**Kick-off memo: tracked dredging robot**

Our customers clear silt from settling ponds, storm basins and large culverts. Today they drain them and send people in. They need a tracked hydraulic dredging robot that works under water, loosens the silt, pumps it ashore and is steered by camera.

**Work**
- Pump 70 m³/h of slurry against 20 m of head. Pass solids up to 15 mm and keep out what would block the pump.
- Clean concrete floors under packed silt and weed.
- Work from 60 mm below track level, and lift the working head 300 mm clear of the ground with 20 kg of mud on it. The head must stay up if oil or power fails.
- Drive at 15 m/min on soft ground and climb a 20-degree ramp.

**Conditions**
- 15 m of water, IP68, with sand, fibres and sewage.
- A dead robot is hauled back by its line with 4 kN.
- A site crane lifts it level. Any one lifting point must bear the whole weight.

**Size**
- At most 450 kg.
- Ready for transport, without the lines to shore: 2.1 m long, 900 mm wide and 800 mm high.

**What it connects to**
- Our power station, up to 50 m away. It has two oil sections at 18 MPa, of 57 and 25 L/min, a 24 V, 10 A supply, and wash water.
- The customers' 4 inch discharge hose.

**Business**
- 30 robots a year, sold in the middle of the market. Cost matters, but a breakdown at the bottom of a basin costs the customer more.
- We are an ordinary plant builder with machining, sheet metal and welding shops. Foundries, forges, moulders, extruders, rubber firms, electronics assemblers and hydraulics dealers are all within reach.

Wear parts must be replaceable in a site workshop.

# The design

**What the power station decides**

The two oil sections split the machine. The 57 L/min section can only be for the slurry pump. Everything else shares 25 L/min.

I size the pump for 80 m³/h at 25 m, to leave room over the memo. A 20 cm³ motor at 2,700 rpm takes 54 L/min, or nearly 57 with its leakage. At 14.7 MPa it gives 14.7 × 20 / 2π = 47 Nm, or about 42 after losses. I estimate that the impeller needs 36. The long 19 mm hoses and their couplings should lose about 1.5 of the 18 MPa, so the pressure is there.

The tracks, head and lift need eight working lines. With the valves ashore, that means eight hoses of 50 m. I put four proportional valves on board instead, fed by one pressure and one return hose, and accept a dry box. The box is welded from 8 mm 304 stainless under a bolted lid. At 20 m of water the lid, over an opening 228 wide, sees 0.63 × 0.2 × 228² / 8² = 102 MPa, about half its yield. Four coils and two camera lamps draw 4 × 0.8 + 2 × 0.75 = 4.7 A.

**Getting slurry through the middle**

The pump stands upright behind the box, with its eye down and its motor on top at 688 mm. Laid lengthwise, the 458 mm stack would reach further back than the hose tail, and the suction pipe would need another turn. Upright, a straight DN65 pipe under the deck and one bend reach the eye.

The impeller is 165 across. Its tip runs at 23 m/s, so u²/g is 55 m and I need 45% of that. It is 316 stainless and runs over a replaceable wear-steel liner. A pair of 7206 bearings takes the thrust, a 6206 floats above, and a double mechanical seal in oil keeps the sand out.

At 30 a year, sand casting suits the volute, neck and impeller. It asks for 1.2 degrees of draft. The volute's outlet bosses are 23 across beside a much thinner wall, so each may need its own riser. The round covers are turned from continuously cast bar, which needs no pattern.

**Two drums with nothing at their ends**

Steel flights would cut weed well, but on concrete they either scrape or stand clear and leave silt. I choose helical bristle strips on two HDPE drums, 336 across the bristles. Steel runners at 160 radius limit the bristles' bend to 8 mm.

Motors standing outside the drums' ends would make the 660 mm head 660 + 2 × 146 = 952 wide, over the limit. So both motors sit inside the drums, in a tube carried by two cheeks at the middle. The price is a strip about 80 wide between the brushes that no bristle touches.

The 160 cm³ motors run in series at 60 rpm on 9.6 L/min, with about 150 Nm each. If one jams it gets the full pressure, and a relief valve stops it at 390 Nm. Six steel sleeves carry that through the plastic web: 390 / (0.085 × 6) = 765 N each, on 14 × 60 mm, is 0.9 MPa.

The suction grille is rolled to the brush, whose bristles pass about 1 mm from most of it. Fifteen slots of 18 by about 77 mm give 20,700 mm², so the water enters at 1.1 m/s. The wash water feeds five nozzles that rinse the bristles.

Two 40/25 cylinders above the arm lift by pulling. Each gives 766 mm² × 10.5 MPa = 8 kN. The smallest lever, at the lowest position, is 95 mm, so together they give 1,500 Nm. Arm, head and mud are about 129 kg. Even with all of it at the drums' axis, that is 129 × 9.81 × 0.71 = 900 Nm.

**Tracks that live in sand**

Two 150 mm rubber belts on an 840 wheelbase press on the ground with 3,920 / (2 × 150 × 840) = 0.016 MPa. Belts 100 wide would raise that by half.

The drums' motor also serves the tracks. At 13 MPa it gives 300 Nm, and the sprocket's pitch radius is 115 mm, so the two belts pull 5.2 kN. The ramp takes 1.34 kN, and mud drag of 0.3 of the weight adds 1.2. At 24 rpm, twelve teeth of 60 mm make 17 m/min. Tracks, drums and lift together use about 21 of the 25 L/min.

All four of these motors have the same hub: a back-to-back pair of 32008 taper bearings behind a metal face seal. The belt's pull falls between the bearings' load centres. At stall the motor's key presses on the axle with about 330 MPa, so the axle is 42CrMo4, nickel-plated against rust. Rollers and idlers are acetal on hardened 420 sleeves, with water as lubricant and grooves that let the sand out. They need no seals.

Each idler recoils 20 mm against a spring of 6.15 kN. In reverse at rated torque the belt puts 5.2 kN on it, so it stays put.

**Lines, building and repair**

The frames, box, arm and hood are welded from laser-cut and bent plate and sawn tube. Holes that must line up are reamed or bored after welding. Hubs and pins are turned. Nothing needs a press tool or an injection mould. Motors, cylinders, valves, belts, seals and brushes are bought.

A wire rope in a tow eye takes the umbilical's drag, and clamps only guide the hoses past the track. Inside the head the oil runs in steel pipe. The suction hose arches between the arm's beams, so the lift bends it without stretching it.

The pump is built as a unit and bolted to the deck. The box follows, and its pipes are made up before the valves cover them. Then come the pipes under the deck, the track units on two dowels each, the arm and the head.

To change a belt, the nut ahead of the spring is run forward 20, and a long nut at the rod's rear end then draws the idler back 40. That frees 80 mm of belt, and the guide lugs need about 57. With four screws out, the grille slides off sideways.

**Against the memo**

- Flow and head: to be tested. The calculation has room, but slurry at 5.8 m/s in the suction pipe is fast and will wear the bends.
- Solids: met for 15 mm. The slots are 18, the vanes leave about 21, and the gap between impeller and cutwater is almost 18. Keeping out what blocks the pump is to be tested, because long fibres can pass the slots and wrap round the vanes.
- Clean concrete: missed in one pass, the rest to be tested. No bristle touches the middle strip, and a second pass 150 mm to one side must brush it, which costs time. Whether the customers accept that is still to be asked; if not, the middle needs a brush of its own. At its two screws each bristle strip lacks tufts over about 21 mm, so every other strip sits 24 further out and sweeps what its neighbours leave. There, and at both ends of a drum, only three of the six strips brush. The outermost bristles end about 2 mm inside the tracks' outer edges.
- Head travel: met. The bristles reach 75 below track level, and the rubber lip, the lowest point when raised, clears 338.
- 20 kg of mud: met, with 900 of 1,500 Nm.
- Head stays up: met for lost oil supply, lost power and a burst hose. Each cylinder has a counterbalance valve for its rod side in its own port block. One valve in the box would let the head drop if a hose burst between it and a cylinder. Under the lift's spool sits the same relief valve as under the drums', so that all four stacks keep one height.
- Speed: met without slip, 17 m/min against 15. On soft ground, slip of more than about an eighth would miss it, so that is to be tested. Ramp: the torque is there; grip is to be tested. Standing still on it: missed, for want of brakes.
- Soft ground: to be tested. The pipe hanger under the belly clears the floor by only 75 mm.
- 15 m and IP68: strength met by calculation; sealing to be tested.
- Hauling: met for a level pull. The eye's net section sees 4,000 / 248 = 16 MPa, against about 205 at yield. A steep pull would also bend the deck, and is to be tested.
- Crane: to be tested. A lug's eye sees only 4,400 / 180 = 24 MPa at the mass limit, but the welds need a proof load and the level hang a trial lift.
- Mass: about 400 kg estimated, to be weighed.
- Size: met. 1.89 m long, 0.75 wide over the wash hose's loop, 0.69 high with the head down.
- Station and 50 m: met on current, 4.7 of 10 A, and on the second section's flow, 21 of 25 L/min. The pump's section has almost nothing to spare at full speed, 54 of 57 L/min before leakage, so its flow and the hose losses are to be tested. The cable loses 4.7 × 100 × 0.0175 / 2.5 = 3.3 V, so the supply must give 27 V; whether ours can is to be asked, as are the wash water's pressure and flow, which the nozzles depend on.
- 4 inch hose: met, with a 101.6 mm tail.
- Steering by camera: to be tested. The front camera looks 10 degrees below level. The top of the head's hood is 670 ahead of its lens and 213 lower, so it appears atan(213 / 670) = 18 degrees down. The spray bar stands higher, about 11 degrees down. The lift's hoses would cross right in front of a camera 70 lower; from here, seen from the side, they lie at least 17 degrees down, the highest of them to the right of the head, though at full lift they rise into the view. The rear camera stands 85 to the right, so its axis passes 27 outside the front one's rim, which still hides a band from 4 to 20 degrees to its left.
- Site repair: met for belts, rollers, brushes, grille and liner, which all come off with hand tools. For the liner, the pump has to be lifted off the deck first; the impeller can then follow. The suction bends are welded into pipes that come out only with the left track unit off. Sprockets and face seals mean opening a hub, and how a site workshop does that has to be worked out.
- Cost: not costed. The parts have to be priced before release.

I left out a holding brake on the tracks. The motors creep, so on a bank the robot must be parked with its head on the ground. So that it can't creep onto someone, each track needs a spring-applied, oil-released brake that holds well over 450 × 9.81 × sin 20° × 0.115 / 2 = 87 Nm. Each motor ends 6 mm from the suction pipe, so the brake can't sit behind it and must hold the sprocket from ahead, inside the belt; its room there has to be worked out. The model that follows doesn't have these brakes yet, and can't be released until it does. At full lift one cylinder hose bends to about R50, which is as tight as it may go. It needs a wider loop, which isn't in the model yet either.

design.py (build123d, millimetres) builds the pieces and their assembly, and ends with product, the parts list, where each made piece names the folder of its shop programs. Its other words: bodies: what moves as one, the first standing still; joins: how the copies of a body hold; joints: a tree, each at 0 in the pose drawn; stops: copies that meet at the end of a range; loops: pins that close a linkage; couples: gears, screws, belts and cables; rolls: how it runs on the floor; springs: their two ends; cables: drawn only; order: each copy with the way it comes from, and how far; show: about six seconds of the product at work; along: threaded on before the wire is fixed; digs: goes into the ground; yearly: how many are made in a year; spec: the ratings, loads, sizes and flows of such a product; drives: what moves each axis; tools: tool points with their payload. Part 1 of 5:

FILE: design.py
"""Tracked hydraulic dredging robot with a brush head. x runs forward from the rear edge of the lid, y to the left."""
import math

from build123d import *


SIDES = (-1, 1)  # right, left
UP, DOWN, AHEAD, BACK, LEFT, RIGHT = (0, 0, 1), (0, 0, -1), (1, 0, 0), (-1, 0, 0), (0, 1, 0), (0, -1, 0)
PITCH = {3: 0.5, 5: 0.8, 6: 1, 8: 1.25, 10: 1.5, 12: 1.75, 16: 2}
TAP_DRILL = {3: 2.5, 5: 4.2, 6: 5, 8: 6.8, 10: 8.5, 12: 10.2, 16: 14}
CLEAR = {3: 3.4, 5: 5.5, 6: 6.6, 8: 9, 10: 11, 16: 17}
FINE = 1.5  # pitch of the ports, the glands and the lock nuts. The ports are ISO 9974-1: a flat face, on which the captive seal of a stud or plug bears
DRAFT = 1.2  # of the sand castings
WELD_GAP = 0.3  # play of a tube or boss in the hole that it is welded into
CUT_PLAY, FORK_PLAY = 0.5, 1.5  # of a pilot or axle in a hole that the laser cuts, and of a boss or eye between two welded cheeks
CORD, GROOVE_W, GROOVE_DEEP = 3, 4, 2.4  # O-rings of the pump
PILOT_CORD, PILOT_CHAMFER, PILOT_RING_Z = 2, 2.7, 0.8  # the O-ring that a motor's flange presses into the chamfer round its spigot
BONDED = {6: (11, 6.7, 1), 12: (18, 12.7, 1.5), 16: (24, 16.7, 1.5), 18: (26, 18.7, 1.5), 22: (28, 22.5, 1.5)}  # bonded sealing washers
PLUGS = {8: (12, 8), 12: (17, 9), 16: (22, 11), 36: (42, 14)}  # head and thread length of the sealing plugs
SUNK_HEAD, SUNK_D = (13.44, 3.72), 14  # ISO 10642 M6 and its countersink
SUNK = (SUNK_D - SUNK_HEAD[0]) / 2


def polar(radius, angle, centre=(0, 0)):
    return (centre[0] + radius * math.cos(math.radians(angle)), centre[1] + radius * math.sin(math.radians(angle)))


def circle_of(count, pcd, start=0):
    return [polar(pcd / 2, start + 360 * k / count) for k in range(count)]


def drilled(points, z, d, depth, along=DOWN):
    """Holes from the face at height z, or from points in space if z is None."""
    return [{"at": [*p] if z is None else [*p, z], "along": [*along], "d": d, "depth": depth} for p in points]


def tapped(points, z, size, length, along=DOWN, pitch=None, through=False):
    """Tapped holes. length: of the thread, or of the wall that it runs through."""
    lead = pitch or PITCH[size]
    thread = length + 2.5 * lead * through
    core = size - pitch if pitch else TAP_DRILL[size]
    return [{**hole, "tap": size, "tap_depth": thread, "pitch": lead} for hole in drilled(points, z, core, thread + 2 * lead, along)]


def reamed(points, thickness, d, core):
    """Holes through a plate, with a lead-in on both faces."""
    lead_in = {"countersink": round(d + 1)}
    return [hole | lead_in | {"ream": d} for hole in drilled(points, thickness, core, thickness + 3)] + [hole | lead_in for hole in drilled(points, 0, core, 1, UP)]


def grooved(d, z):
    """The corners of an O-ring groove that starts at z in a spigot for a bore of d."""
    return [(d - 0.1, z), (d - 2 * GROOVE_DEEP, z), (d - 2 * GROOVE_DEEP, z + GROOVE_W), (d - 0.1, z + GROOVE_W)]


# ---- Tracks: rubber belts 150 x 60 x 40 links
TRACK_Y, AXLE_Z, SPROCKET_X, WHEELBASE = 245, 137, -35, 840
BELT_W, BELT_T, TREAD_H = 150, 17, 10
BELT_R = AXLE_Z - BELT_T - TREAD_H
LINK, TEETH = 60, 12
WINDOW_L, WINDOW_W, GUIDE_H, GUIDE_IN, GUIDE_TIP, GUIDE_OUT = 34, 20, 18, 11, 15, 27  # sprocket windows and tapered guide lugs
SPROCKET_T, TOOTH_R, TOOTH_ROOT, TOOTH_TIP = 12, 124, 26, 13
SPROCKET_VENTS, SPROCKET_VENT_D = circle_of(TEETH, 178), 24
WALL_T, WALL_GAP, WALL_TOP, WALL_LOW, NOSE_R, NOSE_X = 8, 62, 50, -68, 32, WHEELBASE + 25  # track frame about the sprocket's axis
WALL_OUT, KEEL_Z, KEEL_FROM = WALL_GAP / 2 + WALL_T, -104, 185  # the walls reach down on both sides of the guide lugs and keep the belt on
FRAME_FROM, FRAME_TO, FRAME_TOP_T = 140, 700, 6
ROLLER_D, ROLLER_W, ROLLER_XS = 130, 28, (250, 420, 590)
ROLLER_Z = ROLLER_D / 2 - BELT_R
AXLE_D, SPACER_D, SPACER_L = 20, 26, 10
SLEEVE_D, ROLLER_SLEEVE_L, IDLER_SLEEVE_L, THRUST_D = 40, 32, 48, 56  # the acetal wheels run on hard sleeves, with the water as their lubricant
WHEEL_BORE, WHEEL_FLOAT, FLUSH_GROOVES = SLEEVE_D + 0.4, 0.5, (45, 5)  # room to swell, and two grooves that let the sand out
WASHER_D, WASHER_T = 34, 4
IDLER_W, IDLER_HUB_D = 20, 70
# To change the belt, the tension nut is run forward 20 and the sleeve nut draws the idler to the end of its slots: that frees 80 of belt, and the guide lugs need 57 to pass its rim
RECOIL, IDLER_TRAVEL = 20, 40
ROLLER_HUB_W, IDLER_HUB_W = ROLLER_SLEEVE_L - WHEEL_FLOAT, IDLER_SLEEVE_L - WHEEL_FLOAT
YOKE_T, YOKE_H, YOKE_BACK, YOKE_BACK_T = 6, 50, 705, 15
YOKE_IN = IDLER_SLEEVE_L / 2
STOP_X, STOP_T, SEAT_T, SEAT_L, ROD_L = 205, 10, 5, 125, 550  # the plate that the recoil spring bears on
SPRING_D, SPRING_WIRE, SPRING_L, SPRING_FREE, SPRING_COILS = 60, 12, 428, 515, 27  # 6.15 kN fitted, 7.6 kN at its stop; in reverse the belt puts 5.2 kN on the idler, and 6.8 kN at stall
SPRING_X = STOP_X + STOP_T + SEAT_T
STOP_TUBE_D, STOP_TUBE_WALL, STOP_TUBE_L = 25, 3, SPRING_L - RECOIL - 2 * (SEAT_L - SEAT_T)  # welded to the rear seat: it ends the recoil, and the spring can't be overwound
# The sleeve nut reaches forward through the stop to the rod. It draws the spring up from its free length and lets it down again, with 28 of thread still in hold
SLEEVE_NUT_HEAD, SLEEVE_NUT_D, SLEEVE_NUT_L, SLEEVE_NUT_THREAD = (27, 20), 22, 80, 35
SEAT_WASHER, LOCK_NUT = (30, 17, 3), (16, 24, 8)  # ISO 7089 and ISO 4035 M16
NUT_WINDOWS, SLOT_PLAY, SLOT_LEAD = [(STOP_X - 22, 44), (SPRING_X + SPRING_L + 16, 50)], 0.8, 5  # middle and width: a spanner reaches the nuts past the rollers
ROLLER_AXLE_L, IDLER_AXLE_L = 2 * (WALL_OUT + ROLLER_SLEEVE_L) - 0.6, 2 * (YOKE_IN + YOKE_T + SPACER_L) - 0.6
SPACER = [(SPACER_D, 0, 0.3), (SPACER_D, SPACER_L, 0.3), (AXLE_D + 0.1, SPACER_L, 0.3), (AXLE_D + 0.1, 0, 0.3)]
ROLLER = [(THRUST_D, 0, 0.5), (THRUST_D, ROLLER_HUB_W - ROLLER_W), (ROLLER_D, ROLLER_HUB_W - ROLLER_W, 3), (ROLLER_D, ROLLER_HUB_W, 3), (WHEEL_BORE, ROLLER_HUB_W, 1), (WHEEL_BORE, 0, 1)]
IDLER = [(IDLER_HUB_D, -IDLER_HUB_W / 2, 2), (IDLER_HUB_D, -IDLER_W / 2), (2 * BELT_R, -IDLER_W / 2, 4), (2 * BELT_R, IDLER_W / 2, 4), (IDLER_HUB_D, IDLER_W / 2), (IDLER_HUB_D, IDLER_HUB_W / 2, 2),
         (WHEEL_BORE, IDLER_HUB_W / 2, 1), (WHEEL_BORE, -IDLER_HUB_W / 2, 1)]
IDLER_HOLES = drilled(circle_of(6, 145), IDLER_W / 2, 25, IDLER_W + 1)  # let the mud out
SPRING_SEAT = [(SPRING_D - 2, 0, 0.5), (SPRING_D - 2, SEAT_T, 0.5), (SPRING_D - 2 * SPRING_WIRE - 2, SEAT_T), (SPRING_D - 2 * SPRING_WIRE - 2, SEAT_L, 3), (CLEAR[16], SEAT_L), (CLEAR[16], 0)]
SPRING_SEAT_HOLES = drilled([(0, 0)], 0, SLEEVE_NUT_D + 0.5, SLEEVE_NUT_L - STOP_T + 2, UP)  # the sleeve nut slides in it
SLEEVE_NUT = [(0, -SLEEVE_NUT_HEAD[1]), (SLEEVE_NUT_HEAD[0] + 5, -SLEEVE_NUT_HEAD[1], 2.5), (SLEEVE_NUT_HEAD[0] + 5, 0), (SLEEVE_NUT_D, 0), (SLEEVE_NUT_D, SLEEVE_NUT_L, 1), (0, SLEEVE_NUT_L)]
SLEEVE_NUT_HOLES = tapped([(0, 0)], SLEEVE_NUT_L, 16, SLEEVE_NUT_THREAD, through=True)
SLEEVE_NUT_HOLES += drilled([(0, 0)], -SLEEVE_NUT_HEAD[1], CLEAR[16], SLEEVE_NUT_HEAD[1] + SLEEVE_NUT_L - SLEEVE_NUT_THREAD, UP)
YOKE_BACK_HOLES = tapped([(0, 0)], YOKE_BACK_T, 16, YOKE_BACK_T, through=True)

# ---- Hub unit of the tracks and the drums, with gear oil under a cushion of air; z runs outward from the motor's flange
HUB_Y, HUB_D, HUB_FLANGE_T, HUB_NOSE_D, HUB_PILOT_D, HUB_PILOT_L, HUB_BOLTS = 190, 176, 16, 92, 142, 4, circle_of(6, 158)
HUB_BEARING, HUB_SEAT, CUP_SET_BACK, CUP_BORE = (40, 68, 48), 17, 4.5, 64  # two taper roller bearings 32008, back to back: their load centres are 39 apart
HUB_SHOULDER = HUB_SEAT + HUB_BEARING[2]
HUB_SEAL, FACE_Z, FACE_GAP = (50, 76, 20), 76, 2  # a metal face seal, where its halves meet, and the gap between their seats
HUB_L = FACE_Z - FACE_GAP / 2
SEAL_FROM, SEAL_TO = (FACE_Z + s * HUB_SEAL[2] / 2 for s in SIDES)
SPIGOT_D, SPIGOT_L, MOTOR_BOLTS, MOTOR_SHAFT_D = 82.55, 6, circle_of(2, 106.4, 90), 25  # SAE A flange
MOTOR_L, MOTOR_D, MOTOR_FLANGE_T, MOTOR_PORT_X, MOTOR_PORTS = 146, 86, 14, 44, [(-18, -38), (18, -38)]
ACTUATOR_PORT = 18  # thread of the ports in the orbital motors and the cylinders
DRIVE_FLANGE_D, DRIVE_FROM, DRIVE_TO, DRIVE_BOLTS = 140, 94, 104, circle_of(6, 120, 30)
SPROCKET_PILOT, HOLDER_PILOT, DISC_PILOT, AXLE_END, HUB_PLUG, HUB_PLUG_L = 102, 60, 50, DRIVE_TO + 3, 36, 17
SPROCKET_SEAT = TRACK_Y - HUB_Y + SPROCKET_T / 2
KEY_W, KEY_TO = 8, 15.8  # DIN 6885 key 8 x 7
HUB_HOUSING = [(HUB_PILOT_D - 0.1, 0, 0.5), (HUB_PILOT_D - 0.1, HUB_PILOT_L), (HUB_D, HUB_PILOT_L, 1), (HUB_D, HUB_FLANGE_T, 1), (HUB_NOSE_D, HUB_FLANGE_T), (HUB_NOSE_D, HUB_L, 1),
               (HUB_SEAL[1], HUB_L, 1), (HUB_SEAL[1], SEAL_FROM), (CUP_BORE, SEAL_FROM), (CUP_BORE, HUB_SHOULDER - CUP_SET_BACK), (HUB_BEARING[1], HUB_SHOULDER - CUP_SET_BACK),
               (HUB_BEARING[1], SPIGOT_L + 0.5, 1), (SPIGOT_D, SPIGOT_L + 0.5), (SPIGOT_D, 0, PILOT_CHAMFER)]
HUB_HOUSING_HOLES = drilled(HUB_BOLTS, HUB_PILOT_L, CLEAR[8], HUB_FLANGE_T, UP) + tapped(MOTOR_BOLTS, 0, 12, HUB_FLANGE_T, UP, through=True)
HUB_AXLE = [(40, 7, 1.2), (40, 14.5), (37.8, 14.5), (37.8, 17.65), (40.01, 17.65), (40.01, HUB_SHOULDER), (HUB_SEAL[0] - 2, HUB_SHOULDER, 0.5), (HUB_SEAL[0] - 2, SEAL_TO),
            (HOLDER_PILOT + 0.06, SEAL_TO, 1), (HOLDER_PILOT + 0.06, DRIVE_FROM), (DRIVE_FLANGE_D, DRIVE_FROM, 1), (DRIVE_FLANGE_D, DRIVE_TO, 1), (DISC_PILOT, DRIVE_TO), (DISC_PILOT, AXLE_END, 0.5),
            (HUB_PLUG - FINE, AXLE_END, 0.7), (HUB_PLUG - FINE, AXLE_END - HUB_PLUG_L - 3), (MOTOR_SHAFT_D, AXLE_END - HUB_PLUG_L - 3), (MOTOR_SHAFT_D, 7, 1)]
HUB_AXLE_HOLES = tapped(DRIVE_BOLTS, DRIVE_TO, 8, DRIVE_TO - DRIVE_FROM, through=True)
HUB_AXLE_HOLES += drilled([(0, HUB_SEAL[0] / 2 - 1, FACE_Z)], None, 6, 14, RIGHT)  # the oil's way from the plug to the bearings
SEAL_HOLDER = [(SPROCKET_PILOT, SPROCKET_SEAT - 3, 0.5), (SPROCKET_PILOT, SPROCKET_SEAT), (DRIVE_FLANGE_D, SPROCKET_SEAT, 1), (DRIVE_FLANGE_D, DRIVE_FROM, 1), (HOLDER_PILOT, DRIVE_FROM, 1),
               (HOLDER_PILOT, SEAL_TO), (HUB_SEAL[1], SEAL_TO), (HUB_SEAL[1], HUB_L + FACE_GAP, 1), (HUB_NOSE_D + 2, HUB_L + FACE_GAP),
               (HUB_NOSE_D + 2, SPROCKET_SEAT - 3, 0.5)]  # its skirt makes a labyrinth with the housing's nose
SEAL_HOLDER_HOLES = drilled(DRIVE_BOLTS, DRIVE_FROM, CLEAR[8], DRIVE_FROM - SPROCKET_SEAT + 1)
CLAMP_RING_L = HUB_SEAT + CUP_SET_BACK - SPIGOT_L
CLAMP_RING = [(HUB_BEARING[1] - 0.2, 0, 0.3), (HUB_BEARING[1] - 0.2, CLAMP_RING_L, 0.3), (CUP_BORE, CLAMP_RING_L, 0.3), (CUP_BORE, 0, 0.3)]
SPROCKET_HOLES = drilled(DRIVE_BOLTS, SPROCKET_T, CLEAR[8], SPROCKET_T + 1)

# ---- Centre frame
DECK_Z, DECK_T, DECK_Y, DECK_FRONT = 222, 8, 140, 550
TOW_X, TOW_R, TOW_HOLE, TOW_PULL = -285, 22, 13, 4000  # the deck ends in a tow eye for the umbilical's strain rope; hauling the robot in on locked tracks takes 2.4 kN
SHACKLE_D, SHACKLE_JAW, SHACKLE_L, ROPE_D, ROPE_EYE = 12, 24, 48, 8, (70, 48)
BEAM_XS, BEAM_W, BEAM_H, TUBE_WALL = (130, 520), 60, 40, 4
BEAM_PLATE, BEAM_PLATE_Z = (120, 66, 8), 194
BEAM_BOLTS = [(x, z) for x in (-46, 46) for z in (-19, 16)]
BEAM_Y = TRACK_Y - WALL_OUT - BEAM_PLATE[2]
INNER_WALL_HOLES = tapped(HUB_BOLTS + [(x - SPROCKET_X + u, BEAM_PLATE_Z - AXLE_Z + v) for x in BEAM_XS for u, v in BEAM_BOLTS], WALL_T, 8, WALL_T, through=True)
DOWEL_D, DOWEL_L = 10, 20  # two of them locate a track unit, and carry it while its screws go in
INNER_WALL_HOLES += reamed([(x - SPROCKET_X, BEAM_PLATE_Z - AXLE_Z) for x in BEAM_XS], WALL_T, DOWEL_D - 0.03, DOWEL_D - 0.3)
BEAM_PLATE_HOLES = drilled([(0, 0)], BEAM_PLATE[2], DOWEL_D + 0.2, BEAM_PLATE[2] + 1)
HANGER_X, HANGER_T, HANGER_FOOT, HANGER_YS, HANGER_BOLTS = 370, 5, 45, (-75, 150), (-55, 70)
HANGER_BOLT_X, HANGER_LOW = HANGER_X - 33, 75
TAB_BOLT, TAB_W = (-41, 92), 28  # the tab that holds the wash pipe's rear end
GASKET_T, GASKET_FIT = 2, 1.6  # the pump's flat gaskets, as cut and as squeezed
PIPE_BOLTS = [*((HANGER_BOLT_X, y) for y in HANGER_BOLTS), TAB_BOLT]
DECK_HOLES = tapped(PIPE_BOLTS, DECK_T, 6, DECK_T, through=True)
SUCTION_D, SUCTION_WALL, SUCTION_BEND_R, SUCTION_FRONT = 76.1, 3, 95, 530  # DN65 pipe and EN 10253 bends
RISER_ANGLE, MOUTH_ANGLE, STUB_L = 45, 22.5, 60  # both ends of the suction hose point up, and it arches past the arm's pivot
INLET_Z = DECK_Z - GASKET_FIT
SUCTION_Z = INLET_Z - SUCTION_BEND_R
WASH_D, WASH_WALL, WASH_R, WASH_Y, WASH_ZS, WASH_XS, WASH_JOG = 33.7, 2.6, 68, 120, (138, 203), (-150, 80, 440), 40  # DN25 wash water pipe; it runs below the beams' screws

# ---- Valve box
BOX_L, BOX_Y, BOX_T, BOX_INSET, BOW_ANGLE = 580, 143, 8, 7, 22  # walls of 8 bear 20 m of water with 100 MPa
BOX_Z, LID_TOP, LID_T, RIM_T, RIM_W = DECK_Z + DECK_T, 475, 8, 18, 36
BOX_R = 15  # inner radius of the shell's bends
LID_Y, RIM_Z = BOX_Y + BOX_INSET, LID_TOP - LID_T - RIM_T
BOX_H, BOLT_EDGE = RIM_Z - BOX_Z, 12
LID_BOLTS = [(BOLT_EDGE + k * (BOX_L - 2 * BOLT_EDGE) / 6, s * (LID_Y - BOLT_EDGE)) for s in SIDES for k in range(7)]
LID_BOLTS += [(x, s * (LID_Y - BOLT_EDGE) / 3) for x in (BOLT_EDGE, BOX_L - BOLT_EDGE) for s in SIDES]
RIM_HOLES = tapped(LID_BOLTS, RIM_T, 8, 11)
SEAL_INSET, SEAL_R, SEAL_CORD, SEAL_W, SEAL_DEEP = 27, 20, 4, 4.8, 3.1  # lid seal and its groove
LUG_X, LUG_W, LUG_T, LUG_EYE_Z, LUG_FOOT_Z = 166, 38, 10, 483, 412
LUG_PAD_D, LUG_PAD_T = LUG_W + 14, 12  # the pad stands out round the lug's foot as a land for the fillet weld, and holds the lug clear of the rim
FRONT_EYE, EYE_HOLE = (612, 462), 20  # the centre of gravity lies between these two eyes and the lugs, so that a sling of four legs lifts it level
SIDE_PLATE, SIDE_PLATE_AT = (132, 80, 3), (103, 328)
RAIL_XS, RAIL, BOX_BOLT_Y, TRAY_BOLT_Y = (60, 455), (30, 236, 25), 90, 65  # welded all round, so that the blind holes stay outside the box
RAIL_HOLES = tapped([(0, s * BOX_BOLT_Y) for s in SIDES], 0, 10, 15, UP) + tapped([(0, s * TRAY_BOLT_Y) for s in SIDES], RAIL[2], 8, 13)
BOX_BOLTS, TRAY_BOLTS = ([(x, s * y) for x in RAIL_XS for s in SIDES] for y in (BOX_BOLT_Y, TRAY_BOLT_Y))
TRACK_PORTS = [(-98, 428), (-98, 392), (98, 428), (60, 428)]  # (y, z) in the rear wall
PRESSURE_PORT, RETURN_PORT = (100, 350), (100, 388)  # to the manifold's P and T galleries; the return is a size larger, so that the two hoses can't be swapped
LAMP_GLANDS, GLAND_SEAT, GLAND_THREAD, GLAND_L = [(-123, 431), (-123, 402)], (20, 0.5), 10, 22  # each bears with a bonded washer on a spot face
PIPE_D, BULKHEAD_L, TUBE_NUT_L, TUBE_NUT_ON, WALL_NUT_T = {16: 10, 18: 12, 22: 15}, {16: 35, 18: 36, 22: 38}, 15.5, 10.5, 6  # ISO 8434-1 bulkhead ends 10L, 12L and 15L by thread
RELIEF_AT, BOX_PLUG_AT, SOCKET_AT = (52, 382), (105, 256), (70, 390)  # the socket is in the left wall, at (x, z)
REAR_WALL_HOLES = [hole for points, size in ((LAMP_GLANDS, 12), ([BOX_PLUG_AT], 16), ([RELIEF_AT], 20)) for hole in tapped(points, 0, size, BOX_T, UP, FINE, True)]
SHELL_HOLES = tapped([(SOCKET_AT[0], BOX_Y, SOCKET_AT[1] - BOX_Z)], None, 16, BOX_T, RIGHT, FINE, True)
BOW_PORTS = [(y, 38) for y in (-60, -20, 20, 60)] + [(y, 76) for y in (-40, 40)]  # across, and down from the rim: the rams, then the drums
LAMP_SPOTS, LAMP_TILTS = ((525, 0), (110, -85)), (100, 90)  # the front camera looks down at the head, over the lift's hoses, and the rear one looks past it
LAMP_PAD, LAMP_PIVOT, LAMP_W, LAMP_D = (44, 78, 8), 140, 64, 116
LAMP_LEG_T, LAMP_LEG_W, LAMP_LEG_TOE, LAMP_BOLTS = 4, 36, 5, [(-9, 15), (9, 15)]
LAMP_PAD_HOLES = tapped([(x, s * y) for s in SIDES for x, y in LAMP_BOLTS], LAMP_PAD[2], 6, LAMP_PAD[2], through=True)


def bow_x(z):
    """The outer face of the box's sloping front wall."""
    return BOX_L - BOX_INSET - (RIM_Z - z) * math.tan(math.radians(BOW_ANGLE))


BOW_L = (BOX_H - BOX_T - BOX_T * math.sin(math.radians(BOW_ANGLE))) / math.cos(math.radians(BOW_ANGLE))
BOW = Plane((bow_x(BOX_Z + BOX_T), 0, BOX_Z + BOX_T), LEFT, (math.cos(math.radians(BOW_ANGLE)), 0, -math.sin(math.radians(BOW_ANGLE))))

# ---- Valves and electronics
TRAY_XS, TRAY_Y, TRAY_T, PROBE_AT = (45, 472), 85, 6, (110, -55)
TRAY_Z = BOX_Z + BOX_T + RAIL[2]
TRAY_HOLES = tapped([PROBE_AT], TRAY_T, 12, TRAY_T, pitch=FINE, through=True)
BLOCK_X, BLOCK_L, BLOCK_W, BLOCK_H, BLOCK_Z = 315, 280, 80, 66, TRAY_Z + TRAY_T  # the manifold
STATION_STEP = 60
STATIONS = [STATION_STEP * (k - 1.5) for k in range(4)]  # right track, left track, drums, lift
VALVE_BOLTS = [(-15.5, -20.25), (15.5, -20.25), (-16.25, 20.25), (16.25, 20.25)]  # ISO 4401-03 face
PORT_P, PORT_T, PORT_A, PORT_B, WAY_D = (10.4, 1.25), (-10.4, 1.25), -7.55, 9.95, 7.5  # ISO 4401-03 face
GALLERY_Y, GALLERY_Z, GALLERY_D, FEED_ANGLE, PORT_Z = 18, 18, 14.5, 18, 48
WORK_PORTS = [(x, s, way) for x in STATIONS for s, way in zip(SIDES, (PORT_A, PORT_B))]  # x, side, the way that it meets
BLOCK_FEET, PILLARS = [(x, 0) for x in (-110, 0, 110)], [(x, y) for x in (-132, 132) for y in (-32, 32)]
MANIFOLD_FACE = tapped([(x + u, v) for x in STATIONS for u, v in VALVE_BOLTS] + PILLARS, BLOCK_H, 5, 12)
MANIFOLD_FACE += drilled([(x, y) for x, s, y in WORK_PORTS], BLOCK_H, WAY_D, BLOCK_H - PORT_Z + 2)
MANIFOLD_FEET = tapped(BLOCK_FEET, 0, 8, 16, UP)
MANIFOLD_SIDES = [hole for x, s, y in WORK_PORTS for hole in tapped([(x, s * BLOCK_W / 2, PORT_Z)], None, 16, 13, (0, -s, 0), FINE)
                  + drilled([(x, s * BLOCK_W / 2, PORT_Z)], None, WAY_D, BLOCK_W / 2 - s * y + 2, (0, -s, 0))]
MANIFOLD_DEEP = [hole for (u, v), s in ((PORT_P, 1), (PORT_T, -1))
                 for hole in drilled([(x + u, v) for x in STATIONS], BLOCK_H, WAY_D, BLOCK_H - GALLERY_Z + 3, (0, *polar(1, s * FEED_ANGLE - 90)))]
for end, size in ((-1, 18), (1, 16)):
    mouths = [(end * BLOCK_L / 2, s * GALLERY_Y, GALLERY_Z) for s in SIDES]
    MANIFOLD_DEEP += tapped(mouths, None, size, 14, (-end, 0, 0), FINE) + drilled(mouths, None, GALLERY_D, BLOCK_L / 2 + 1, (-end, 0, 0))
SANDWICH_H, VALVE_H, VALVE_W, VALVE_SINK, COIL_PLUG_Y, COIL_GLAND = 40, 46, 46, 6, 72, (106, 61)  # the mouth of a plug's gland: its y and its height on the valve
PILLAR_H, BRIDGE_T, BRIDGE_W = 90, 2, 96  # the electronics tray over the valves
BOARD, BOARD_HOLES, STANDOFF_H = (250, 90, 1.6), [(x, y) for x in (-120, -30, 30, 105) for y in (-40, 40)], 8
LAMP_TERMINALS, SUPPLY_TERMINAL, LINK_TERMINAL, LEAK_TERMINAL = (-26, -9), 7, 24, -110  # along its rear edge, and the last on its left edge
COILS = [(x + STATION_STEP / 2, s) for x in STATIONS for s in SIDES]  # their terminals stand between the plugs
BRIDGE_Z = BLOCK_Z + BLOCK_H + PILLAR_H
BOARD_Z = BRIDGE_Z + STANDOFF_H

# ---- Slurry pump; its pieces stand at their height above the floor
PUMP_X, PUMP_TURN = -112, -45
SUCTION_L = SUCTION_FRONT - PUMP_X - SUCTION_BEND_R
VOLUTE_Z, VOLUTE_H, VOLUTE_WALL, VOLUTE_FOOT, VOLUTE_TOP = 296, 100, 7, 242, 356
SPIRAL, SPIRAL_START, CUTWATER_R = (108, 128, 156), 6, 25  # radii of the first three quarter turns
OUTLET, OUTLET_R, OUTLET_BORE, OUTLET_TOP = (-95, 135), 57, 90, 364
OUTLET_FLANGE_D, OUTLET_FLANGE_T, OUTLET_BOLTS = 146, 10, circle_of(4, 126)
CLAMPS = {30: ((30, 80, 42), 45, 8), 20: ((30, 67, 37), 36, 8)}  # DIN 3015-3 twin clamps by their larger seat: body, centres and screw
CLAMP_COVER_T, CLAMP_X, CLAMP_Y, EAR = 3, 16, 120, (64, 143)  # on an ear of the outlet flange they only guide the umbilical's lines past the track
MAIN_HOSE_D, FERRULE_D, FERRULE_L, REDUCER_L = 27, 30, 40, 112  # the pump's 19 mm hoses end in reducing couplings, whose ferrules lie in the largest clamp
DRAIN_HOSE_D, DRAIN_FERRULE_D, CABLE_D = 20, 25, 12  # the pump motor's case drain is DN12, to keep the pressure off its shaft seal; it shares a clamp with the cable
OUTLET_FLANGE_HOLES = drilled(OUTLET_BOLTS, OUTLET_FLANGE_T, CLEAR[8], OUTLET_FLANGE_T + 1)
OUTLET_FLANGE_HOLES += [hole for s, d in zip(SIDES, (FERRULE_D, DRAIN_HOSE_D)) for hole in tapped([(s * CLAMP_X, CLAMP_Y)], OUTLET_FLANGE_T, CLAMPS[d][2], OUTLET_FLANGE_T, through=True)]
FOOT_D, FOOT_BORE, FOOT_BOLTS, COVER_SCREWS, CHAMBER = 212, 170, circle_of(6, 192), circle_of(3, 192, 30), (266, 326)
CROWN_D, CROWN_BORE, CROWN_BOLTS = 184, 120, circle_of(6, 160, -115)
VOLUTE_TOP_HOLES = tapped(CROWN_BOLTS, VOLUTE_TOP, 10, 17) + tapped([(OUTLET[0] + x, OUTLET[1] + y) for x, y in OUTLET_BOLTS], OUTLET_TOP, 8, 16)
VOLUTE_FOOT_HOLES = tapped(FOOT_BOLTS, VOLUTE_FOOT, 8, 17, UP) + tapped(COVER_SCREWS, VOLUTE_FOOT, 6, 16, UP)
SEAL_Z, SEAL_BODY_D, SEAL_RECESS_D, SEAL_SHAFT_D, SLEEVE_TOP = 354, 50, 80, 25, 389
PUMP_BEARING, THRUST_Z, TOP_BEARING_Z = (30, 62, 16), 398, 474  # bearings 7206 and 6206
PUMP_SEALS = [(FOOT_BORE, 250), (CROWN_BORE, 342), (SEAL_RECESS_D, 361), (PUMP_BEARING[1], 493)]  # bore and height of each O-ring
LINER_Z, LINER_T, EYE_D, LINER_BOLTS, INLET_BOLTS, INLET_FLANGE_W = 261, 10, 70, circle_of(3, 152, 60), circle_of(4, 128, 45), 112
SUCTION_COVER = [(FOOT_D, BOX_Z, 1), (FOOT_D, VOLUTE_FOOT, 1), (FOOT_BORE - 0.1, VOLUTE_FOOT), *grooved(*PUMP_SEALS[0]), (FOOT_BORE - 0.1, LINER_Z, 1), (EYE_D, LINER_Z), (EYE_D, BOX_Z, 1)]
SUCTION_COVER_HOLES = drilled(FOOT_BOLTS, BOX_Z, CLEAR[8], 13, UP) + drilled(LINER_BOLTS, BOX_Z, CLEAR[6], LINER_Z - BOX_Z + 1, UP) + tapped(INLET_BOLTS, BOX_Z, 8, 15, UP)
SUCTION_COVER_HOLES += [hole | {"countersink": SUNK_D} for hole in drilled(COVER_SCREWS, BOX_Z, CLEAR[6], 13, UP)]
LINER_HOLES = tapped(LINER_BOLTS, LINER_T, 6, LINER_T, through=True)
IMPELLER_D, VANE_Z, SHROUD_Z, IMPELLER_TOP, IMPELLER_HUB_D, IMPELLER_HUB_Z = 165, 272, 312, 322, 40, 292
VANES, VANE_T, VANE_PATH = 5, 9, [(36, 0), (56, 42), (75, 70)]  # radius and angle along a vane, which sweeps back
PUMP_KEY, PUMP_KEY_TO, STUB_D = 6, 12.8, 20  # DIN 6885 keys 6 x 6
NECK_Z, NECK_FLANGE_T, NECK_STEP_D, NECK_D, NECK_TOP, SQUARE, SQUARE_T, SQUARE_R, SQUARE_BOLTS = 368, 14, 128, 94, 500, 104, 20, 9, circle_of(4, 122, 45)
COLLAR_Z, SHAFT_TOP = THRUST_Z + 2 * PUMP_BEARING[2], 524
JOURNAL_TOP = TOP_BEARING_Z + PUMP_BEARING[2]
SEAL_PLATE = [(CROWN_BORE - 0.1, CHAMBER[1], 1), *grooved(*PUMP_SEALS[1]), (CROWN_BORE - 0.1, VOLUTE_TOP), (CROWN_D, VOLUTE_TOP, 2), (CROWN_D, NECK_Z, 2),
              (SEAL_RECESS_D, NECK_Z, 1), (SEAL_RECESS_D, SEAL_Z), (SEAL_BODY_D, SEAL_Z, 1), (SEAL_BODY_D, CHAMBER[1])]
SEAL_PLATE_HOLES = drilled(CROWN_BOLTS, NECK_Z, CLEAR[10], NECK_Z - VOLUTE_TOP + 1)
NECK = [(SEAL_RECESS_D - 0.1, SEAL_Z + 4, 1), *grooved(*PUMP_SEALS[2]), (SEAL_RECESS_D - 0.1, NECK_Z), (CROWN_D, NECK_Z, 2), (CROWN_D, NECK_Z + NECK_FLANGE_T, 2), (NECK_STEP_D, NECK_Z + NECK_FLANGE_T),
        (NECK_STEP_D, 392), (118, 398), (NECK_D, 412), (NECK_D, NECK_TOP), (PUMP_BEARING[1], NECK_TOP, 1), (PUMP_BEARING[1], THRUST_Z), (54, THRUST_Z), (54, SEAL_Z + 4, 1)]
NECK_FOOT_HOLES = drilled(CROWN_BOLTS, NECK_Z, CLEAR[10], NECK_FLANGE_T + 1, UP)
NECK_TOP_HOLES = tapped(circle_of(4, 2 * math.hypot(*SQUARE_BOLTS[0]), 45 + PUMP_TURN), NECK_TOP, 8, 13)
DRAIN_AT = (0, CROWN_D / 2 - 2.5, NECK_Z + NECK_FLANGE_T / 2)  # the oil's drain, on a flat of the neck's foot
NECK_DRAIN_HOLES = tapped([DRAIN_AT], None, 8, 10, RIGHT, 1) + drilled([DRAIN_AT], None, 6.8, DRAIN_AT[1] - 24, RIGHT)
PUMP_SHAFT = [(0, IMPELLER_HUB_Z + 0.5), (STUB_D - 0.02, IMPELLER_HUB_Z + 0.5, 1), (STUB_D - 0.02, IMPELLER_TOP + 1), (SEAL_SHAFT_D, IMPELLER_TOP + 1, 0.5), (SEAL_SHAFT_D, SLEEVE_TOP), (30, SLEEVE_TOP, 0.9),
              (30, 395.5), (27.8, 395.5), (27.8, 398.65), (30.01, 398.65), (30.01, COLLAR_Z), (37, COLLAR_Z, 0.5), (37, TOP_BEARING_Z, 0.5), (30.01, TOP_BEARING_Z), (30.01, JOURNAL_TOP + 2, 1),
              (STUB_D - 0.02, JOURNAL_TOP + 2), (STUB_D - 0.02, SHAFT_TOP, 1), (0, SHAFT_TOP)]
PUMP_SHAFT_HOLES = tapped([(0, 0)], IMPELLER_HUB_Z + 0.5, 8, 15, UP)
KEY_ZS, KEY_L, KEY_DEEP = (307.5, 508), 25, 3.5
BEARING_FLOAT = 0.3  # the top bearing floats both ways, between the sleeve and the motor housing's spigot
SLEEVE_L, HOUSING_SPIGOT_Z = TOP_BEARING_Z - COLLAR_Z - BEARING_FLOAT, JOURNAL_TOP + BEARING_FLOAT
BEARING_SLEEVE = [(61.8, 0, 0.5), (61.8, SLEEVE_L, 0.5), (55, SLEEVE_L, 0.5), (55, 0, 0.5)]
COUPLING_L, COUPLING_PLAY = 58, 2.3  # it stays clear of the motor's collar, so that neither shaft pushes on the other
COUPLING = [(38, 0, 1), (38, COUPLING_L, 1), (STUB_D, COUPLING_L, 0.8), (STUB_D, 0, 0.8)]
HOUSING_TOP, HOUSING_DS, HOUSING_CONE, HOUSING_FOOT_T, HOUSING_BORE = 625, (90, 108), (540, 610), 10, 72
PUMP_MOTOR_BOLTS = [polar(s * 47, angle) for s in SIDES for angle in (0, 62, 90, 118)]  # one under each port, and three along each side, parted by the ribs
MOTOR_HOUSING = [(PUMP_BEARING[1] - 0.1, HOUSING_SPIGOT_Z, 1), *grooved(*PUMP_SEALS[3]), (PUMP_BEARING[1] - 0.1, NECK_TOP), (140, NECK_TOP), (140, NECK_TOP + HOUSING_FOOT_T),
                 (HOUSING_DS[0], NECK_TOP + HOUSING_FOOT_T), *zip(HOUSING_DS, HOUSING_CONE), (HOUSING_DS[1], HOUSING_TOP, 1), (HOUSING_BORE, HOUSING_TOP, PILOT_CHAMFER), (HOUSING_BORE, 520), (48, 508),
                 (48, HOUSING_SPIGOT_Z)]
HOUSING_PLUGS = [(-100, 570, 46.5, 12), (-20, 600, 50.5, 16)]  # the level plug and the filler: angle, height, radius of the spot face, thread
HOUSING_PLUG_SEATS = [(Plane((*polar(r, a), z), UP, (*polar(1, a), 0)), size) for a, z, r, size in HOUSING_PLUGS]
SPOT_MARGIN, PUMP_MOTOR_D, PUMP_MOTOR_PILOT = 3, 64, 12  # below its pilot the motor leaves a ring of 4 for the oil
HOUSING_FOOT_HOLES = drilled(SQUARE_BOLTS, NECK_TOP, CLEAR[8], HOUSING_FOOT_T + 1, UP)
HOUSING_TOP_HOLES = tapped(PUMP_MOTOR_BOLTS, HOUSING_TOP, 6, 12)
HOUSING_PLUG_HOLES = [hole for seat, size in HOUSING_PLUG_SEATS for hole in tapped([tuple(seat.origin)], None, size, 15, tuple(-seat.z_dir), FINE, True)]
PUMP_MOTOR_FLANGE_T, PORT_BLOCK, PUMP_PORT_Z, PUMP_PORT = 10, (76, 70, 42), 658, 22
PUMP_MOTOR_PORTS = [(PUMP_PORT, (s * PORT_BLOCK[0] / 2, 0, PUMP_PORT_Z), (s, 0, 0)) for s in SIDES] + [(14, (0, PORT_BLOCK[1] / 2, PUMP_PORT_Z), LEFT)]
HOOK_D, HOOK_OUT, HOOK_R, HOOK_ANGLE, HOOK_BACK, HOOK_LEANS = 16, 68, 30, 135, 45, (20, 50)
BEND_D, BEND_WALL, BEND_R, BEND_ANGLE, TAIL_L, HOSE_D, HOSE_L = 101.6, 3, 102, 100, 70, 115, 340  # 4 inch


def barbed(d, wall, length):
    """The section of a pipe's end that a hose is clamped on."""
    return [(d, 0, 0.5), (d, length - 14), (d + 2, length - 12), (d + 2, length - 8), (d - 2, length), (d - 2 * wall, length), (d - 2 * wall, 0)]


HOSE_TAIL, SUCTION_STUB = barbed(BEND_D, BEND_WALL, TAIL_L), barbed(SUCTION_D, SUCTION_WALL, STUB_L)

# ---- Arm; u runs along the beams from the pivot, v up
PIVOT, ARM_SLOPE, ARM_Y, LIFT = (608, 282), 3, 113, (-10, 30)
ARM_H, ARM_W, ARM_FROM, ARM_TO, CROSS = 70, 40, -35, 432, 80
ARM_BEAM_HOLES = drilled([(185, 0)], ARM_W / 2, 6, ARM_W + 1)  # vents the beam
BRACKET_T, POST_T, PIN_D, PIN_GRIP, BOSS_D = 8, 10, 25, 60, 40
PIN_HOLE, PIN_CORE, BOSS_HOLE = PIN_D + 0.03, PIN_D - 0.5, PIN_D + 0.4  # the forks are reamed in line after welding; the head's bosses keep some play
CYLINDER_PIN, ROD_PIN, LOWER_PIN, UPPER_PIN = (592, 388), (305, 62), (491, -66), (475, 75)
BARREL_D, BORE_D, RAM_D, EYE_OUT_D, BARREL_TO, CYLINDER_PORTS = 50, 40, 25, 44, 240, (165, 197)
BARREL_SEAMS = (44, 216)  # where the tube meets its base and its head
ARM = Plane((PIVOT[0], 0, PIVOT[1]), (math.cos(math.radians(ARM_SLOPE)), 0, -math.sin(math.radians(ARM_SLOPE))), RIGHT)
PIN = [(0, -5), (36, -5, 1), (36, 0), (PIN_D - 0.04, 0), (PIN_D - 0.04, PIN_GRIP - 0.3, 2), (0, PIN_GRIP - 0.3)]
CROSS_MEMBER_HOLES = drilled([(0, -CROSS / 2, 0)], None, 8, TUBE_WALL + 1, LEFT)  # vent and drain
BRACKET_EAR = (CYLINDER_PIN[0] - PIVOT[0], CYLINDER_PIN[1] - PIVOT[1])
BRACKET_HOLES, POST_HOLES, TOP_LUG_HOLES = (reamed(points, t, PIN_HOLE, PIN_CORE) for points, t in (([(0, 0), BRACKET_EAR], BRACKET_T), ([ROD_PIN, LOWER_PIN], POST_T), ([(0, 0)], POST_T)))
PIN_HOLES = tapped([(0, 0)], PIN_GRIP - 0.3, 8, 15) + drilled([(0, 0)], PIN[0][1], 8, 2, UP)  # the dimple in its head takes a press or a drift
BOSS_L, BUSH_D = PIN_GRIP - 2 * BRACKET_T - FORK_PLAY, 30
PIVOT_BOSS = [(BOSS_D, 0, 3), (BOSS_D, BOSS_L, 3), (BUSH_D, BOSS_L, 0.8), (BUSH_D, 0, 0.8)]  # its chamfers take the welds, which are dressed flush
PIVOT_BUSH = [(BUSH_D + 0.08, 0, 0.5), (BUSH_D + 0.08, BOSS_L, 0.5), (PIN_D + 0.1, BOSS_L, 0.5), (PIN_D + 0.1, 0, 0.5)]  # pressing it in closes the bore by 0.07
HEAD_BOSS_L = ARM_W - FORK_PLAY
HEAD_BOSS = [(BOSS_D, 0, 3), (BOSS_D, HEAD_BOSS_L, 3), (BOSS_HOLE, HEAD_BOSS_L, 1), (BOSS_HOLE, 0, 1)]  # its chamfers lead it into its fork and take the ribs' welds, which are dressed flush


def on_arm(u, v, lift=0):
    """A point of the arm as (x, z)."""
    return polar(math.hypot(u, v), math.degrees(math.atan2(v, u)) - ARM_SLOPE + lift, PIVOT)


CYLINDER_L, CYLINDER_LONG, CYLINDER_SHORT = (math.dist(CYLINDER_PIN, on_arm(*ROD_PIN, lift)) for lift in (0, *LIFT))
CYLINDER_WAY = Vector(on_arm(*ROD_PIN)[0] - CYLINDER_PIN[0], 0, on_arm(*ROD_PIN)[1] - CYLINDER_PIN[1]).normalized()
PISTON_BACK, PISTON_L = 225, 70  # from the rod's eye to the piston's rear face

# ---- Brush head; u forward and v up from the drums' axis
DRUM_AT, DRUM_D, DRUM_BORE, DRUM_MOUTH, DRUM_FROM, DRUM_TO, DRUM_HUB_Y = (1315, 215), 266, 190, 218, 34, 330, 170
DRUM_L, DRUM_SEAT, DISC_T = DRUM_TO - DRUM_FROM, DRUM_HUB_Y + DRIVE_TO - DRUM_FROM, 8
# The drum's web lies between the disc and a backing ring. The through bolts are tightened on distance sleeves, and these drive the drum: 1 MPa on the plastic when it jams
WEB_T, WEB_BORE, DISC_PCD, DISTANCE_D, BACKING_RING = 60, 144, 170, 14, (188, 150, 10)
DISC_BOLTS, DISC_VENTS, DISC_VENT_D = circle_of(6, DISC_PCD), circle_of(6, DISC_PCD, 30), 10  # the water rinses the drum's bore through the vents
WEB_FROM = DRUM_SEAT - WEB_T
DRUM = [(DRUM_D, 0, 2), (DRUM_D, DRUM_L, 2), (DRUM_MOUTH, DRUM_L, 2), (DRUM_MOUTH, DRUM_SEAT), (WEB_BORE, DRUM_SEAT), (WEB_BORE, WEB_FROM), (DRUM_BORE, WEB_FROM), (DRUM_BORE, 0, 2)]
DISTANCE_SLEEVE = [(DISTANCE_D, 0, 0.3), (DISTANCE_D, WEB_T, 0.3), (CLEAR[8], WEB_T), (CLEAR[8], 0)]
BACKING_RING_HOLES = tapped(DISC_BOLTS, BACKING_RING[2], 8, BACKING_RING[2], through=True) + drilled(DISC_VENTS, BACKING_RING[2], DISC_VENT_D, BACKING_RING[2] + 1)
BRUSH_R, STRIPS, STRIP_T, STRIP_W, STRIP_ENDS, STRIP_SCREWS, TUFT_STEP = 168, 6, 6, 28, (4, 266), (45, 225), 12
STRIP_TWIST = 360 / STRIPS / (STRIP_SCREWS[1] - STRIP_SCREWS[0])  # degrees a millimetre
STRIP_STAGGER = 2 * TUFT_STEP  # every other strip sits so much further out, and sweeps where its neighbours have screws instead of tufts
INSERT_D, INSERT_L, INSERT_SUNK = 10, 14, 0.1  # the strips' screws go into threaded inserts
DISC_HOLES = drilled(DISC_BOLTS, DISC_T, CLEAR[8], DISC_T + 1)
DRUM_END_HOLES = drilled(DISC_BOLTS, DRUM_SEAT, DISTANCE_D + 0.5, WEB_T + 1) + drilled(DISC_VENTS, DRUM_SEAT, DISC_VENT_D, WEB_T + 1)
# A strip winds on by one place between its screws, so the two holes in a row belong to neighbours
DRUM_SIDE_HOLES = [hole for k in range(STRIPS) for n, z in enumerate(STRIP_SCREWS)
                   for hole in tapped([polar(DRUM_D / 2, 360 * k / STRIPS)], z + STRIP_STAGGER * ((k + n) % 2), INSERT_D, INSERT_L + 1, (*polar(-1, 360 * k / STRIPS), 0))]
HOOD_Y, HOOD_T, HOOD_R, HOOD_BACK, HOOD_TOP, HOOD_KNEE, HOOD_HEEL, HOOD_SLOPE, HOOD_FRONT = 300, 4, 6, -175, 183, 58, -135, 52, 15
HOOD = [(HOOD_FRONT, HOOD_TOP), (HOOD_BACK + (HOOD_TOP - HOOD_KNEE) / math.tan(math.radians(HOOD_SLOPE)), HOOD_TOP), (HOOD_BACK, HOOD_KNEE), (HOOD_BACK, HOOD_HEEL)]  # its inner face
HOOD_VENTS, HOOD_VENT_D = [(-52, s * 60) for s in SIDES], 12  # in its top, at (u, y)
HEEL_BAR, LIP_T, LIP_H, LIP_STRIP_T = (30, 20), 5, 60, 4  # the steel ends higher than the drums; a rubber lip closes the gap to the floor
LIP_SCREW_YS, LIP_SCREW_V = [94 * k for k in range(-3, 4)], HOOD_HEEL + HEEL_BAR[1] / 2
HEEL_BAR_HOLES = tapped([(0, 0, y) for y in LIP_SCREW_YS], None, 6, 15, BACK)
# The grille is rolled to the brush, which sweeps it. Its slots have five times the suction pipe's area, and with four screws out it slides off sideways
GRILLE_R, GRILLE_T, GRILLE_ARC, GRILLE_SLOT_ARC = BRUSH_R + 1, 6, (186, 220), (190, 216)
GRILLE_SLOTS, GRILLE_SLOT, GRILLE_STEP, CHEEK_T = 15, 18, 24, 15
GRILLE_Y, GRILLE_BACK_R = GRILLE_SLOTS * GRILLE_STEP / 2 + CHEEK_T, GRILLE_R + GRILLE_T
CHEEK_VS, GRILLE_FLOOR_T, GRILLE_SCREW_VS = (-109, -76), 4, (-102, -85)  # two cheeks and a floor shut the room behind it to less than a slot, and pass under the foot bolts
CHEEK_US = [-math.sqrt(GRILLE_BACK_R**2 - v**2) for v in CHEEK_VS]
CHEEK_HOLES = tapped([(HOOD_BACK, v) for v in GRILLE_SCREW_VS], CHEEK_T / 2, 6, 14, AHEAD)
GRILLE_SCREWS = [(s * (GRILLE_Y - CHEEK_T / 2), v) for s in SIDES for v in GRILLE_SCREW_VS]
MOUTH_V, MOUTH_BOX, MOUTH_L, MOUTH_PLATE_T, ENTRY_R = -59, (100, 150), 26, 10, 8  # a box behind the hood leads the slurry over a rounded edge into the stub
MOUTH_OPENING, MOUTH_OPENING_V = (142, 84), -63
HOSE_SLOT, HOSE_SLOT_V, DRUM_HOSE_D, DRUM_HOSE_Y, DRUM_FERRULE_L = (40, 24), 32, 12, 9, 27  # the nuts of the drums' hoses pass through it
RIB_T, RIB_GAP, LUG_PLATE_T = 8, 21, 10
FOOT_T, FOOT_YS, FOOT_FRONT, FOOT_DOWN, FOOT_BOLT_Y, FOOT_SCREWS = 6, (89, 160), -20, 166, 146, (35, 125, -35, -126)
CAN_D, CAN_WALL, RING_T = 168, 3, 11  # the tube that holds the drum motors
CAN_WINDOWS = [(0, 40, 60)] + [(s * 100, 44, 70) for s in SIDES]  # y, length, width: the feeds come in at the middle, and a spanner reaches the banjos' nuts
CAN_Y = DRUM_HUB_Y + HUB_PILOT_L - RING_T

CAN_HOLES = drilled([(0, -CAN_D / 2, 0)], None, 16, CAN_WALL + 2, LEFT)  # its drain
CARRIER_R, CARRIER_Y, RUNNER_R, RUNNER_ARC = 102, 26, 160, (-125, -35)  # two cheeks carry it, and reach down as runners: on a hard floor the bristles bend by 8
RING_HOLES = tapped(HUB_BOLTS, RING_T, 8, RING_T, through=True)
BAR_AT, BAR_D, BAR_WALL, BAR_Y, BAR_CAP_D, BAR_CAP_T, BAR_POST_Y = (17, 230), 48.3, 7, 196, 56, 4, 78
NOZZLE_YS, NOZZLE_DIP, NOZZLE_L = (-180, -90, 0, 90, 180), 30, 54
NOZZLE_DEFLECTS = 45  # each fan is turned down through the bristles, 80 from the nozzle
BAR_HOLES = tapped([(*polar(BAR_D / 2, -NOZZLE_DIP), y) for y in NOZZLE_YS], None, 10, BAR_WALL + 1, (*polar(-1, -NOZZLE_DIP), 0), 1, True)
HEAD = Plane((DRUM_AT[0], 0, DRUM_AT[1]), AHEAD, RIGHT)
HEAD_PINS = [tuple(a - b for a, b in zip(on_arm(*pin), DRUM_AT)) for pin in (LOWER_PIN, UPPER_PIN)]


# ---- Shared features
def chamfered(profile):
    """(radius, z) round a turned section from its corners (diameter, z) or (diameter, z, chamfer)."""
    corners, points = [Vector(p[0] / 2, p[1]) for p in profile], []
    for k, p in enumerate(profile):
        near = [corners[k - 1], corners[(k + 1) % len(profile)]] if len(p) > 2 else []
        points += [corners[k] + (other - corners[k]).normalized() * p[2] for other in near] or [corners[k]]
    return [(p.X, p.Y) for p in points]


def half_section(profile):
    with BuildSketch(Plane.XZ, mode=Mode.PRIVATE) as section:
        with BuildLine():
            Polyline(*chamfered(profile), close=True)
        make_face()
    return section.sketch


def shifted(points, by):
    """The line that runs beside these points, on their right hand."""
    ways = [(Vector(b) - Vector(a)).normalized() for a, b in zip(points, points[1:])]
    sides = [Vector(w.Y, -w.X) for w in ways]
    mitres = [sides[0], *((a + b) / (1 + a.dot(b)) for a, b in zip(sides, sides[1:])), sides[-1]]
    return [(p[0] + m.X * by, p[1] + m.Y * by) for p, m in zip(points, mitres)]


def folded(inside, thickness, radius, plane=Plane.XY):
    """The section of a sheet whose inner face follows these points, turning left at each bend."""
    outside = shifted(inside, thickness)
    with BuildSketch(plane, mode=Mode.PRIVATE) as section:
        with BuildLine():
            FilletPolyline(*inside, radius=radius)
            FilletPolyline(*outside, radius=radius + thickness)
            Line(inside[0], outside[0])
            Line(inside[-1], outside[-1])
        make_face()
    return section.sketch


def outline(corners):
    """A flat shape from its corners (x, y) or (x, y, radius)."""
    with BuildSketch(mode=Mode.PRIVATE) as shape:
        with BuildLine():
            Polyline(*[p[:2] for p in corners], close=True)
        make_face()
        for p in corners:
            if len(p) > 2:
                fillet(shape.vertices().sort_by_distance((p[0], p[1], 0))[0], p[2])
    face = shape.sketch.face()
    return face if face.normal_at().Z > 0 else -face


def between(a, ra, b, rb):
    """The web between two circles, out to their common tangents."""
    way, lean = math.degrees(math.atan2(b[1] - a[1], b[0] - a[0])), math.degrees(math.acos((ra - rb) / math.dist(a, b)))
    return outline([polar(ra, way - lean, a), polar(rb, way - lean, b), polar(rb, way + lean, b), polar(ra, way + lean, a)])


def discs(points, d, mode=Mode.ADD):
    with Locations(*points):
        Circle(d / 2, mode=mode)


def rod(d, start, end, mode=Mode.ADD):
    """A cylinder from point to point."""
    way = Vector(end) - Vector(start)
    add(Solid.make_cylinder(d / 2, way.length, Plane(start, z_dir=way)), mode=mode)


def hexagon(across, z0, z1, mode=Mode.ADD):
    with BuildSketch(Plane.XY.offset(z0), mode=Mode.PRIVATE) as section:
        RegularPolygon(across / 2, 6, major_radius=False)
    extrude(section.sketch, z1 - z0, mode=mode)


def drill(holes):
    """Cuts a table of holes into the piece: each to its drill's point, threads at their major diameter."""
    tools = []
    for hole in holes:
        d = hole.get("ream", hole["d"])
        wide, deep = hole.get("tap") or hole.get("countersink", d), hole.get("tap_depth", 0)
        entry = [(wide, deep), (d, deep)] if deep else [(wide, 0), (d, (wide - d) / 2)] if wide > d else []
        profile = [(0, -1), (wide, -1), *entry, (d, hole["depth"]), (0, hole["depth"] + 0.3 * d)]
        tools.append(Plane(hole["at"], z_dir=hole["along"]) * Solid.revolve(half_section(profile).face(), 360, Axis.Z))
    add(tools, mode=Mode.SUBTRACT)


def turned(profile, holes=()):
    with BuildPart() as piece:
        revolve(half_section(profile), Axis.Z)
        if holes:
            drill(holes)
    return piece.part


def keyway(width, reach, z0, z1, mode=Mode.SUBTRACT):
    with Locations((reach / 2, 0, (z0 + z1) / 2)):
        Box(reach, width, z1 - z0, mode=mode)


def pipe(d, wall, length, start=0):
    with BuildPart() as piece:
        with BuildSketch(Plane.XY.offset(start)):
            Circle(d / 2)
            Circle(d / 2 - wall, mode=Mode.SUBTRACT)
        extrude(amount=length)
    return piece.part


def box_section(w, h, plane=Plane.XY):
    with BuildSketch(plane, mode=Mode.PRIVATE) as section:
        RectangleRounded(w, h, 1.5 * TUBE_WALL)
        RectangleRounded(w - 2 * TUBE_WALL, h - 2 * TUBE_WALL, 0.5 * TUBE_WALL, mode=Mode.SUBTRACT)
    return section.sketch


def ring(d, bore, thickness, bolts=(), bolt_d=0, holes=()):
    with BuildPart() as piece:
        with BuildSketch():
            Circle(d / 2)
            Circle(bore / 2, mode=Mode.SUBTRACT)
            if bolts:
                discs(bolts, bolt_d, Mode.SUBTRACT)
        extrude(amount=thickness)
        if holes:
            drill(holes)
    return piece.part


# ---- Centre frame
def make_deck():
    with BuildPart() as piece:
        with BuildSketch():
            discs([(PUMP_X, 0)], FOOT_D + 8)
            discs([(TOW_X, 0)], 2 * TOW_R)
            add(between((PUMP_X, 0), FOOT_D / 2 + 4, (TOW_X, 0), TOW_R))
            discs([(TOW_X, 0)], TOW_HOLE, Mode.SUBTRACT)
            add(outline([(PUMP_X, -FOOT_D / 2 - 4), (40, -DECK_Y, 60), (DECK_FRONT + 10, -DECK_Y, 10), (DECK_FRONT + 10, DECK_Y, 10), (40, DECK_Y, 60), (PUMP_X, FOOT_D / 2 + 4)]))
            discs([(PUMP_X, 0)], FOOT_BORE, Mode.SUBTRACT)
            discs([(PUMP_X + x, y) for x, y in FOOT_BOLTS], CLEAR[8], Mode.SUBTRACT)
            discs(BOX_BOLTS, CLEAR[10], Mode.SUBTRACT)
            with Locations((245, 0)):
                RectangleRounded(130, 180, 25, mode=Mode.SUBTRACT)
        extrude(amount=DECK_T)
        drill(DECK_HOLES)
    return piece.part


def make_cross_beam():
    with BuildPart() as piece:
        extrude(box_section(BEAM_W, BEAM_H), BEAM_Y, both=True)
    return piece.part


def make_beam_plate():
    with BuildPart() as piece:
        with BuildSketch():
            RectangleRounded(*BEAM_PLATE[:2], 8)
            discs(BEAM_BOLTS, CLEAR[8], Mode.SUBTRACT)
            discs([(-17, 0)], 8, Mode.SUBTRACT)  # vents the beam
        extrude(amount=BEAM_PLATE[2])
        drill(BEAM_PLATE_HOLES)
    return piece.part


def make_pipe_hanger():
    with BuildPart() as piece:
        extrude(folded([(0, HANGER_LOW - DECK_Z), (0, -HANGER_T), (-HANGER_FOOT, -HANGER_T)], HANGER_T, HANGER_T + 1, Plane.XZ.offset(-HANGER_YS[1])), HANGER_YS[1] - HANGER_YS[0])
        for y, z, d in ((0, SUCTION_Z, SUCTION_D), (WASH_Y, WASH_ZS[0], WASH_D)):
            rod(d + WELD_GAP, (0, y, z - DECK_Z), (HANGER_T, y, z - DECK_Z), Mode.SUBTRACT)
        for y in HANGER_BOLTS:
            rod(CLEAR[6], (HANGER_BOLT_X - HANGER_X, y, 0), (HANGER_BOLT_X - HANGER_X, y, -HANGER_T), Mode.SUBTRACT)
    return piece.part


def make_pipe_tab():
    """About its screw; its end lies against the wash pipe."""
    reach = WASH_Y - TAB_BOLT[1] - math.sqrt((WASH_D / 2) ** 2 - (DECK_Z - HANGER_T - WASH_ZS[1]) ** 2)
    with BuildPart() as piece:
        with BuildSketch():
            Circle(TAB_W / 2)
            Rectangle(TAB_W, reach, align=(Align.CENTER, Align.MIN))
            Circle(CLEAR[6] / 2, mode=Mode.SUBTRACT)
        extrude(amount=HANGER_T)
    return piece.part


def make_suction_pipe():
    return pipe(SUCTION_D, SUCTION_WALL, SUCTION_L)


def make_wash_pipe():
    rise = WASH_ZS[1] - WASH_ZS[0]
    with BuildPart() as piece:
        with BuildLine(Plane.XZ) as path:
            FilletPolyline((WASH_XS[2], 0), (WASH_XS[1], 0), (WASH_XS[1] - rise / math.tan(math.radians(WASH_JOG)), rise), (WASH_XS[0], rise), radius=WASH_R)
        with BuildSketch(Plane.YZ.offset(WASH_XS[2])):
            Circle(WASH_D / 2)
            Circle(WASH_D / 2 - WASH_WALL, mode=Mode.SUBTRACT)
        sweep(path=path.wire())
    return piece.part


# ---- Track units
def wall_nose(s):
    """The corners of a track frame's fork on its lower or upper side."""
    return [(FRAME_TO, WALL_TOP if s > 0 else KEEL_Z, 40), (NOSE_X, s * NOSE_R, 10)][::-s]
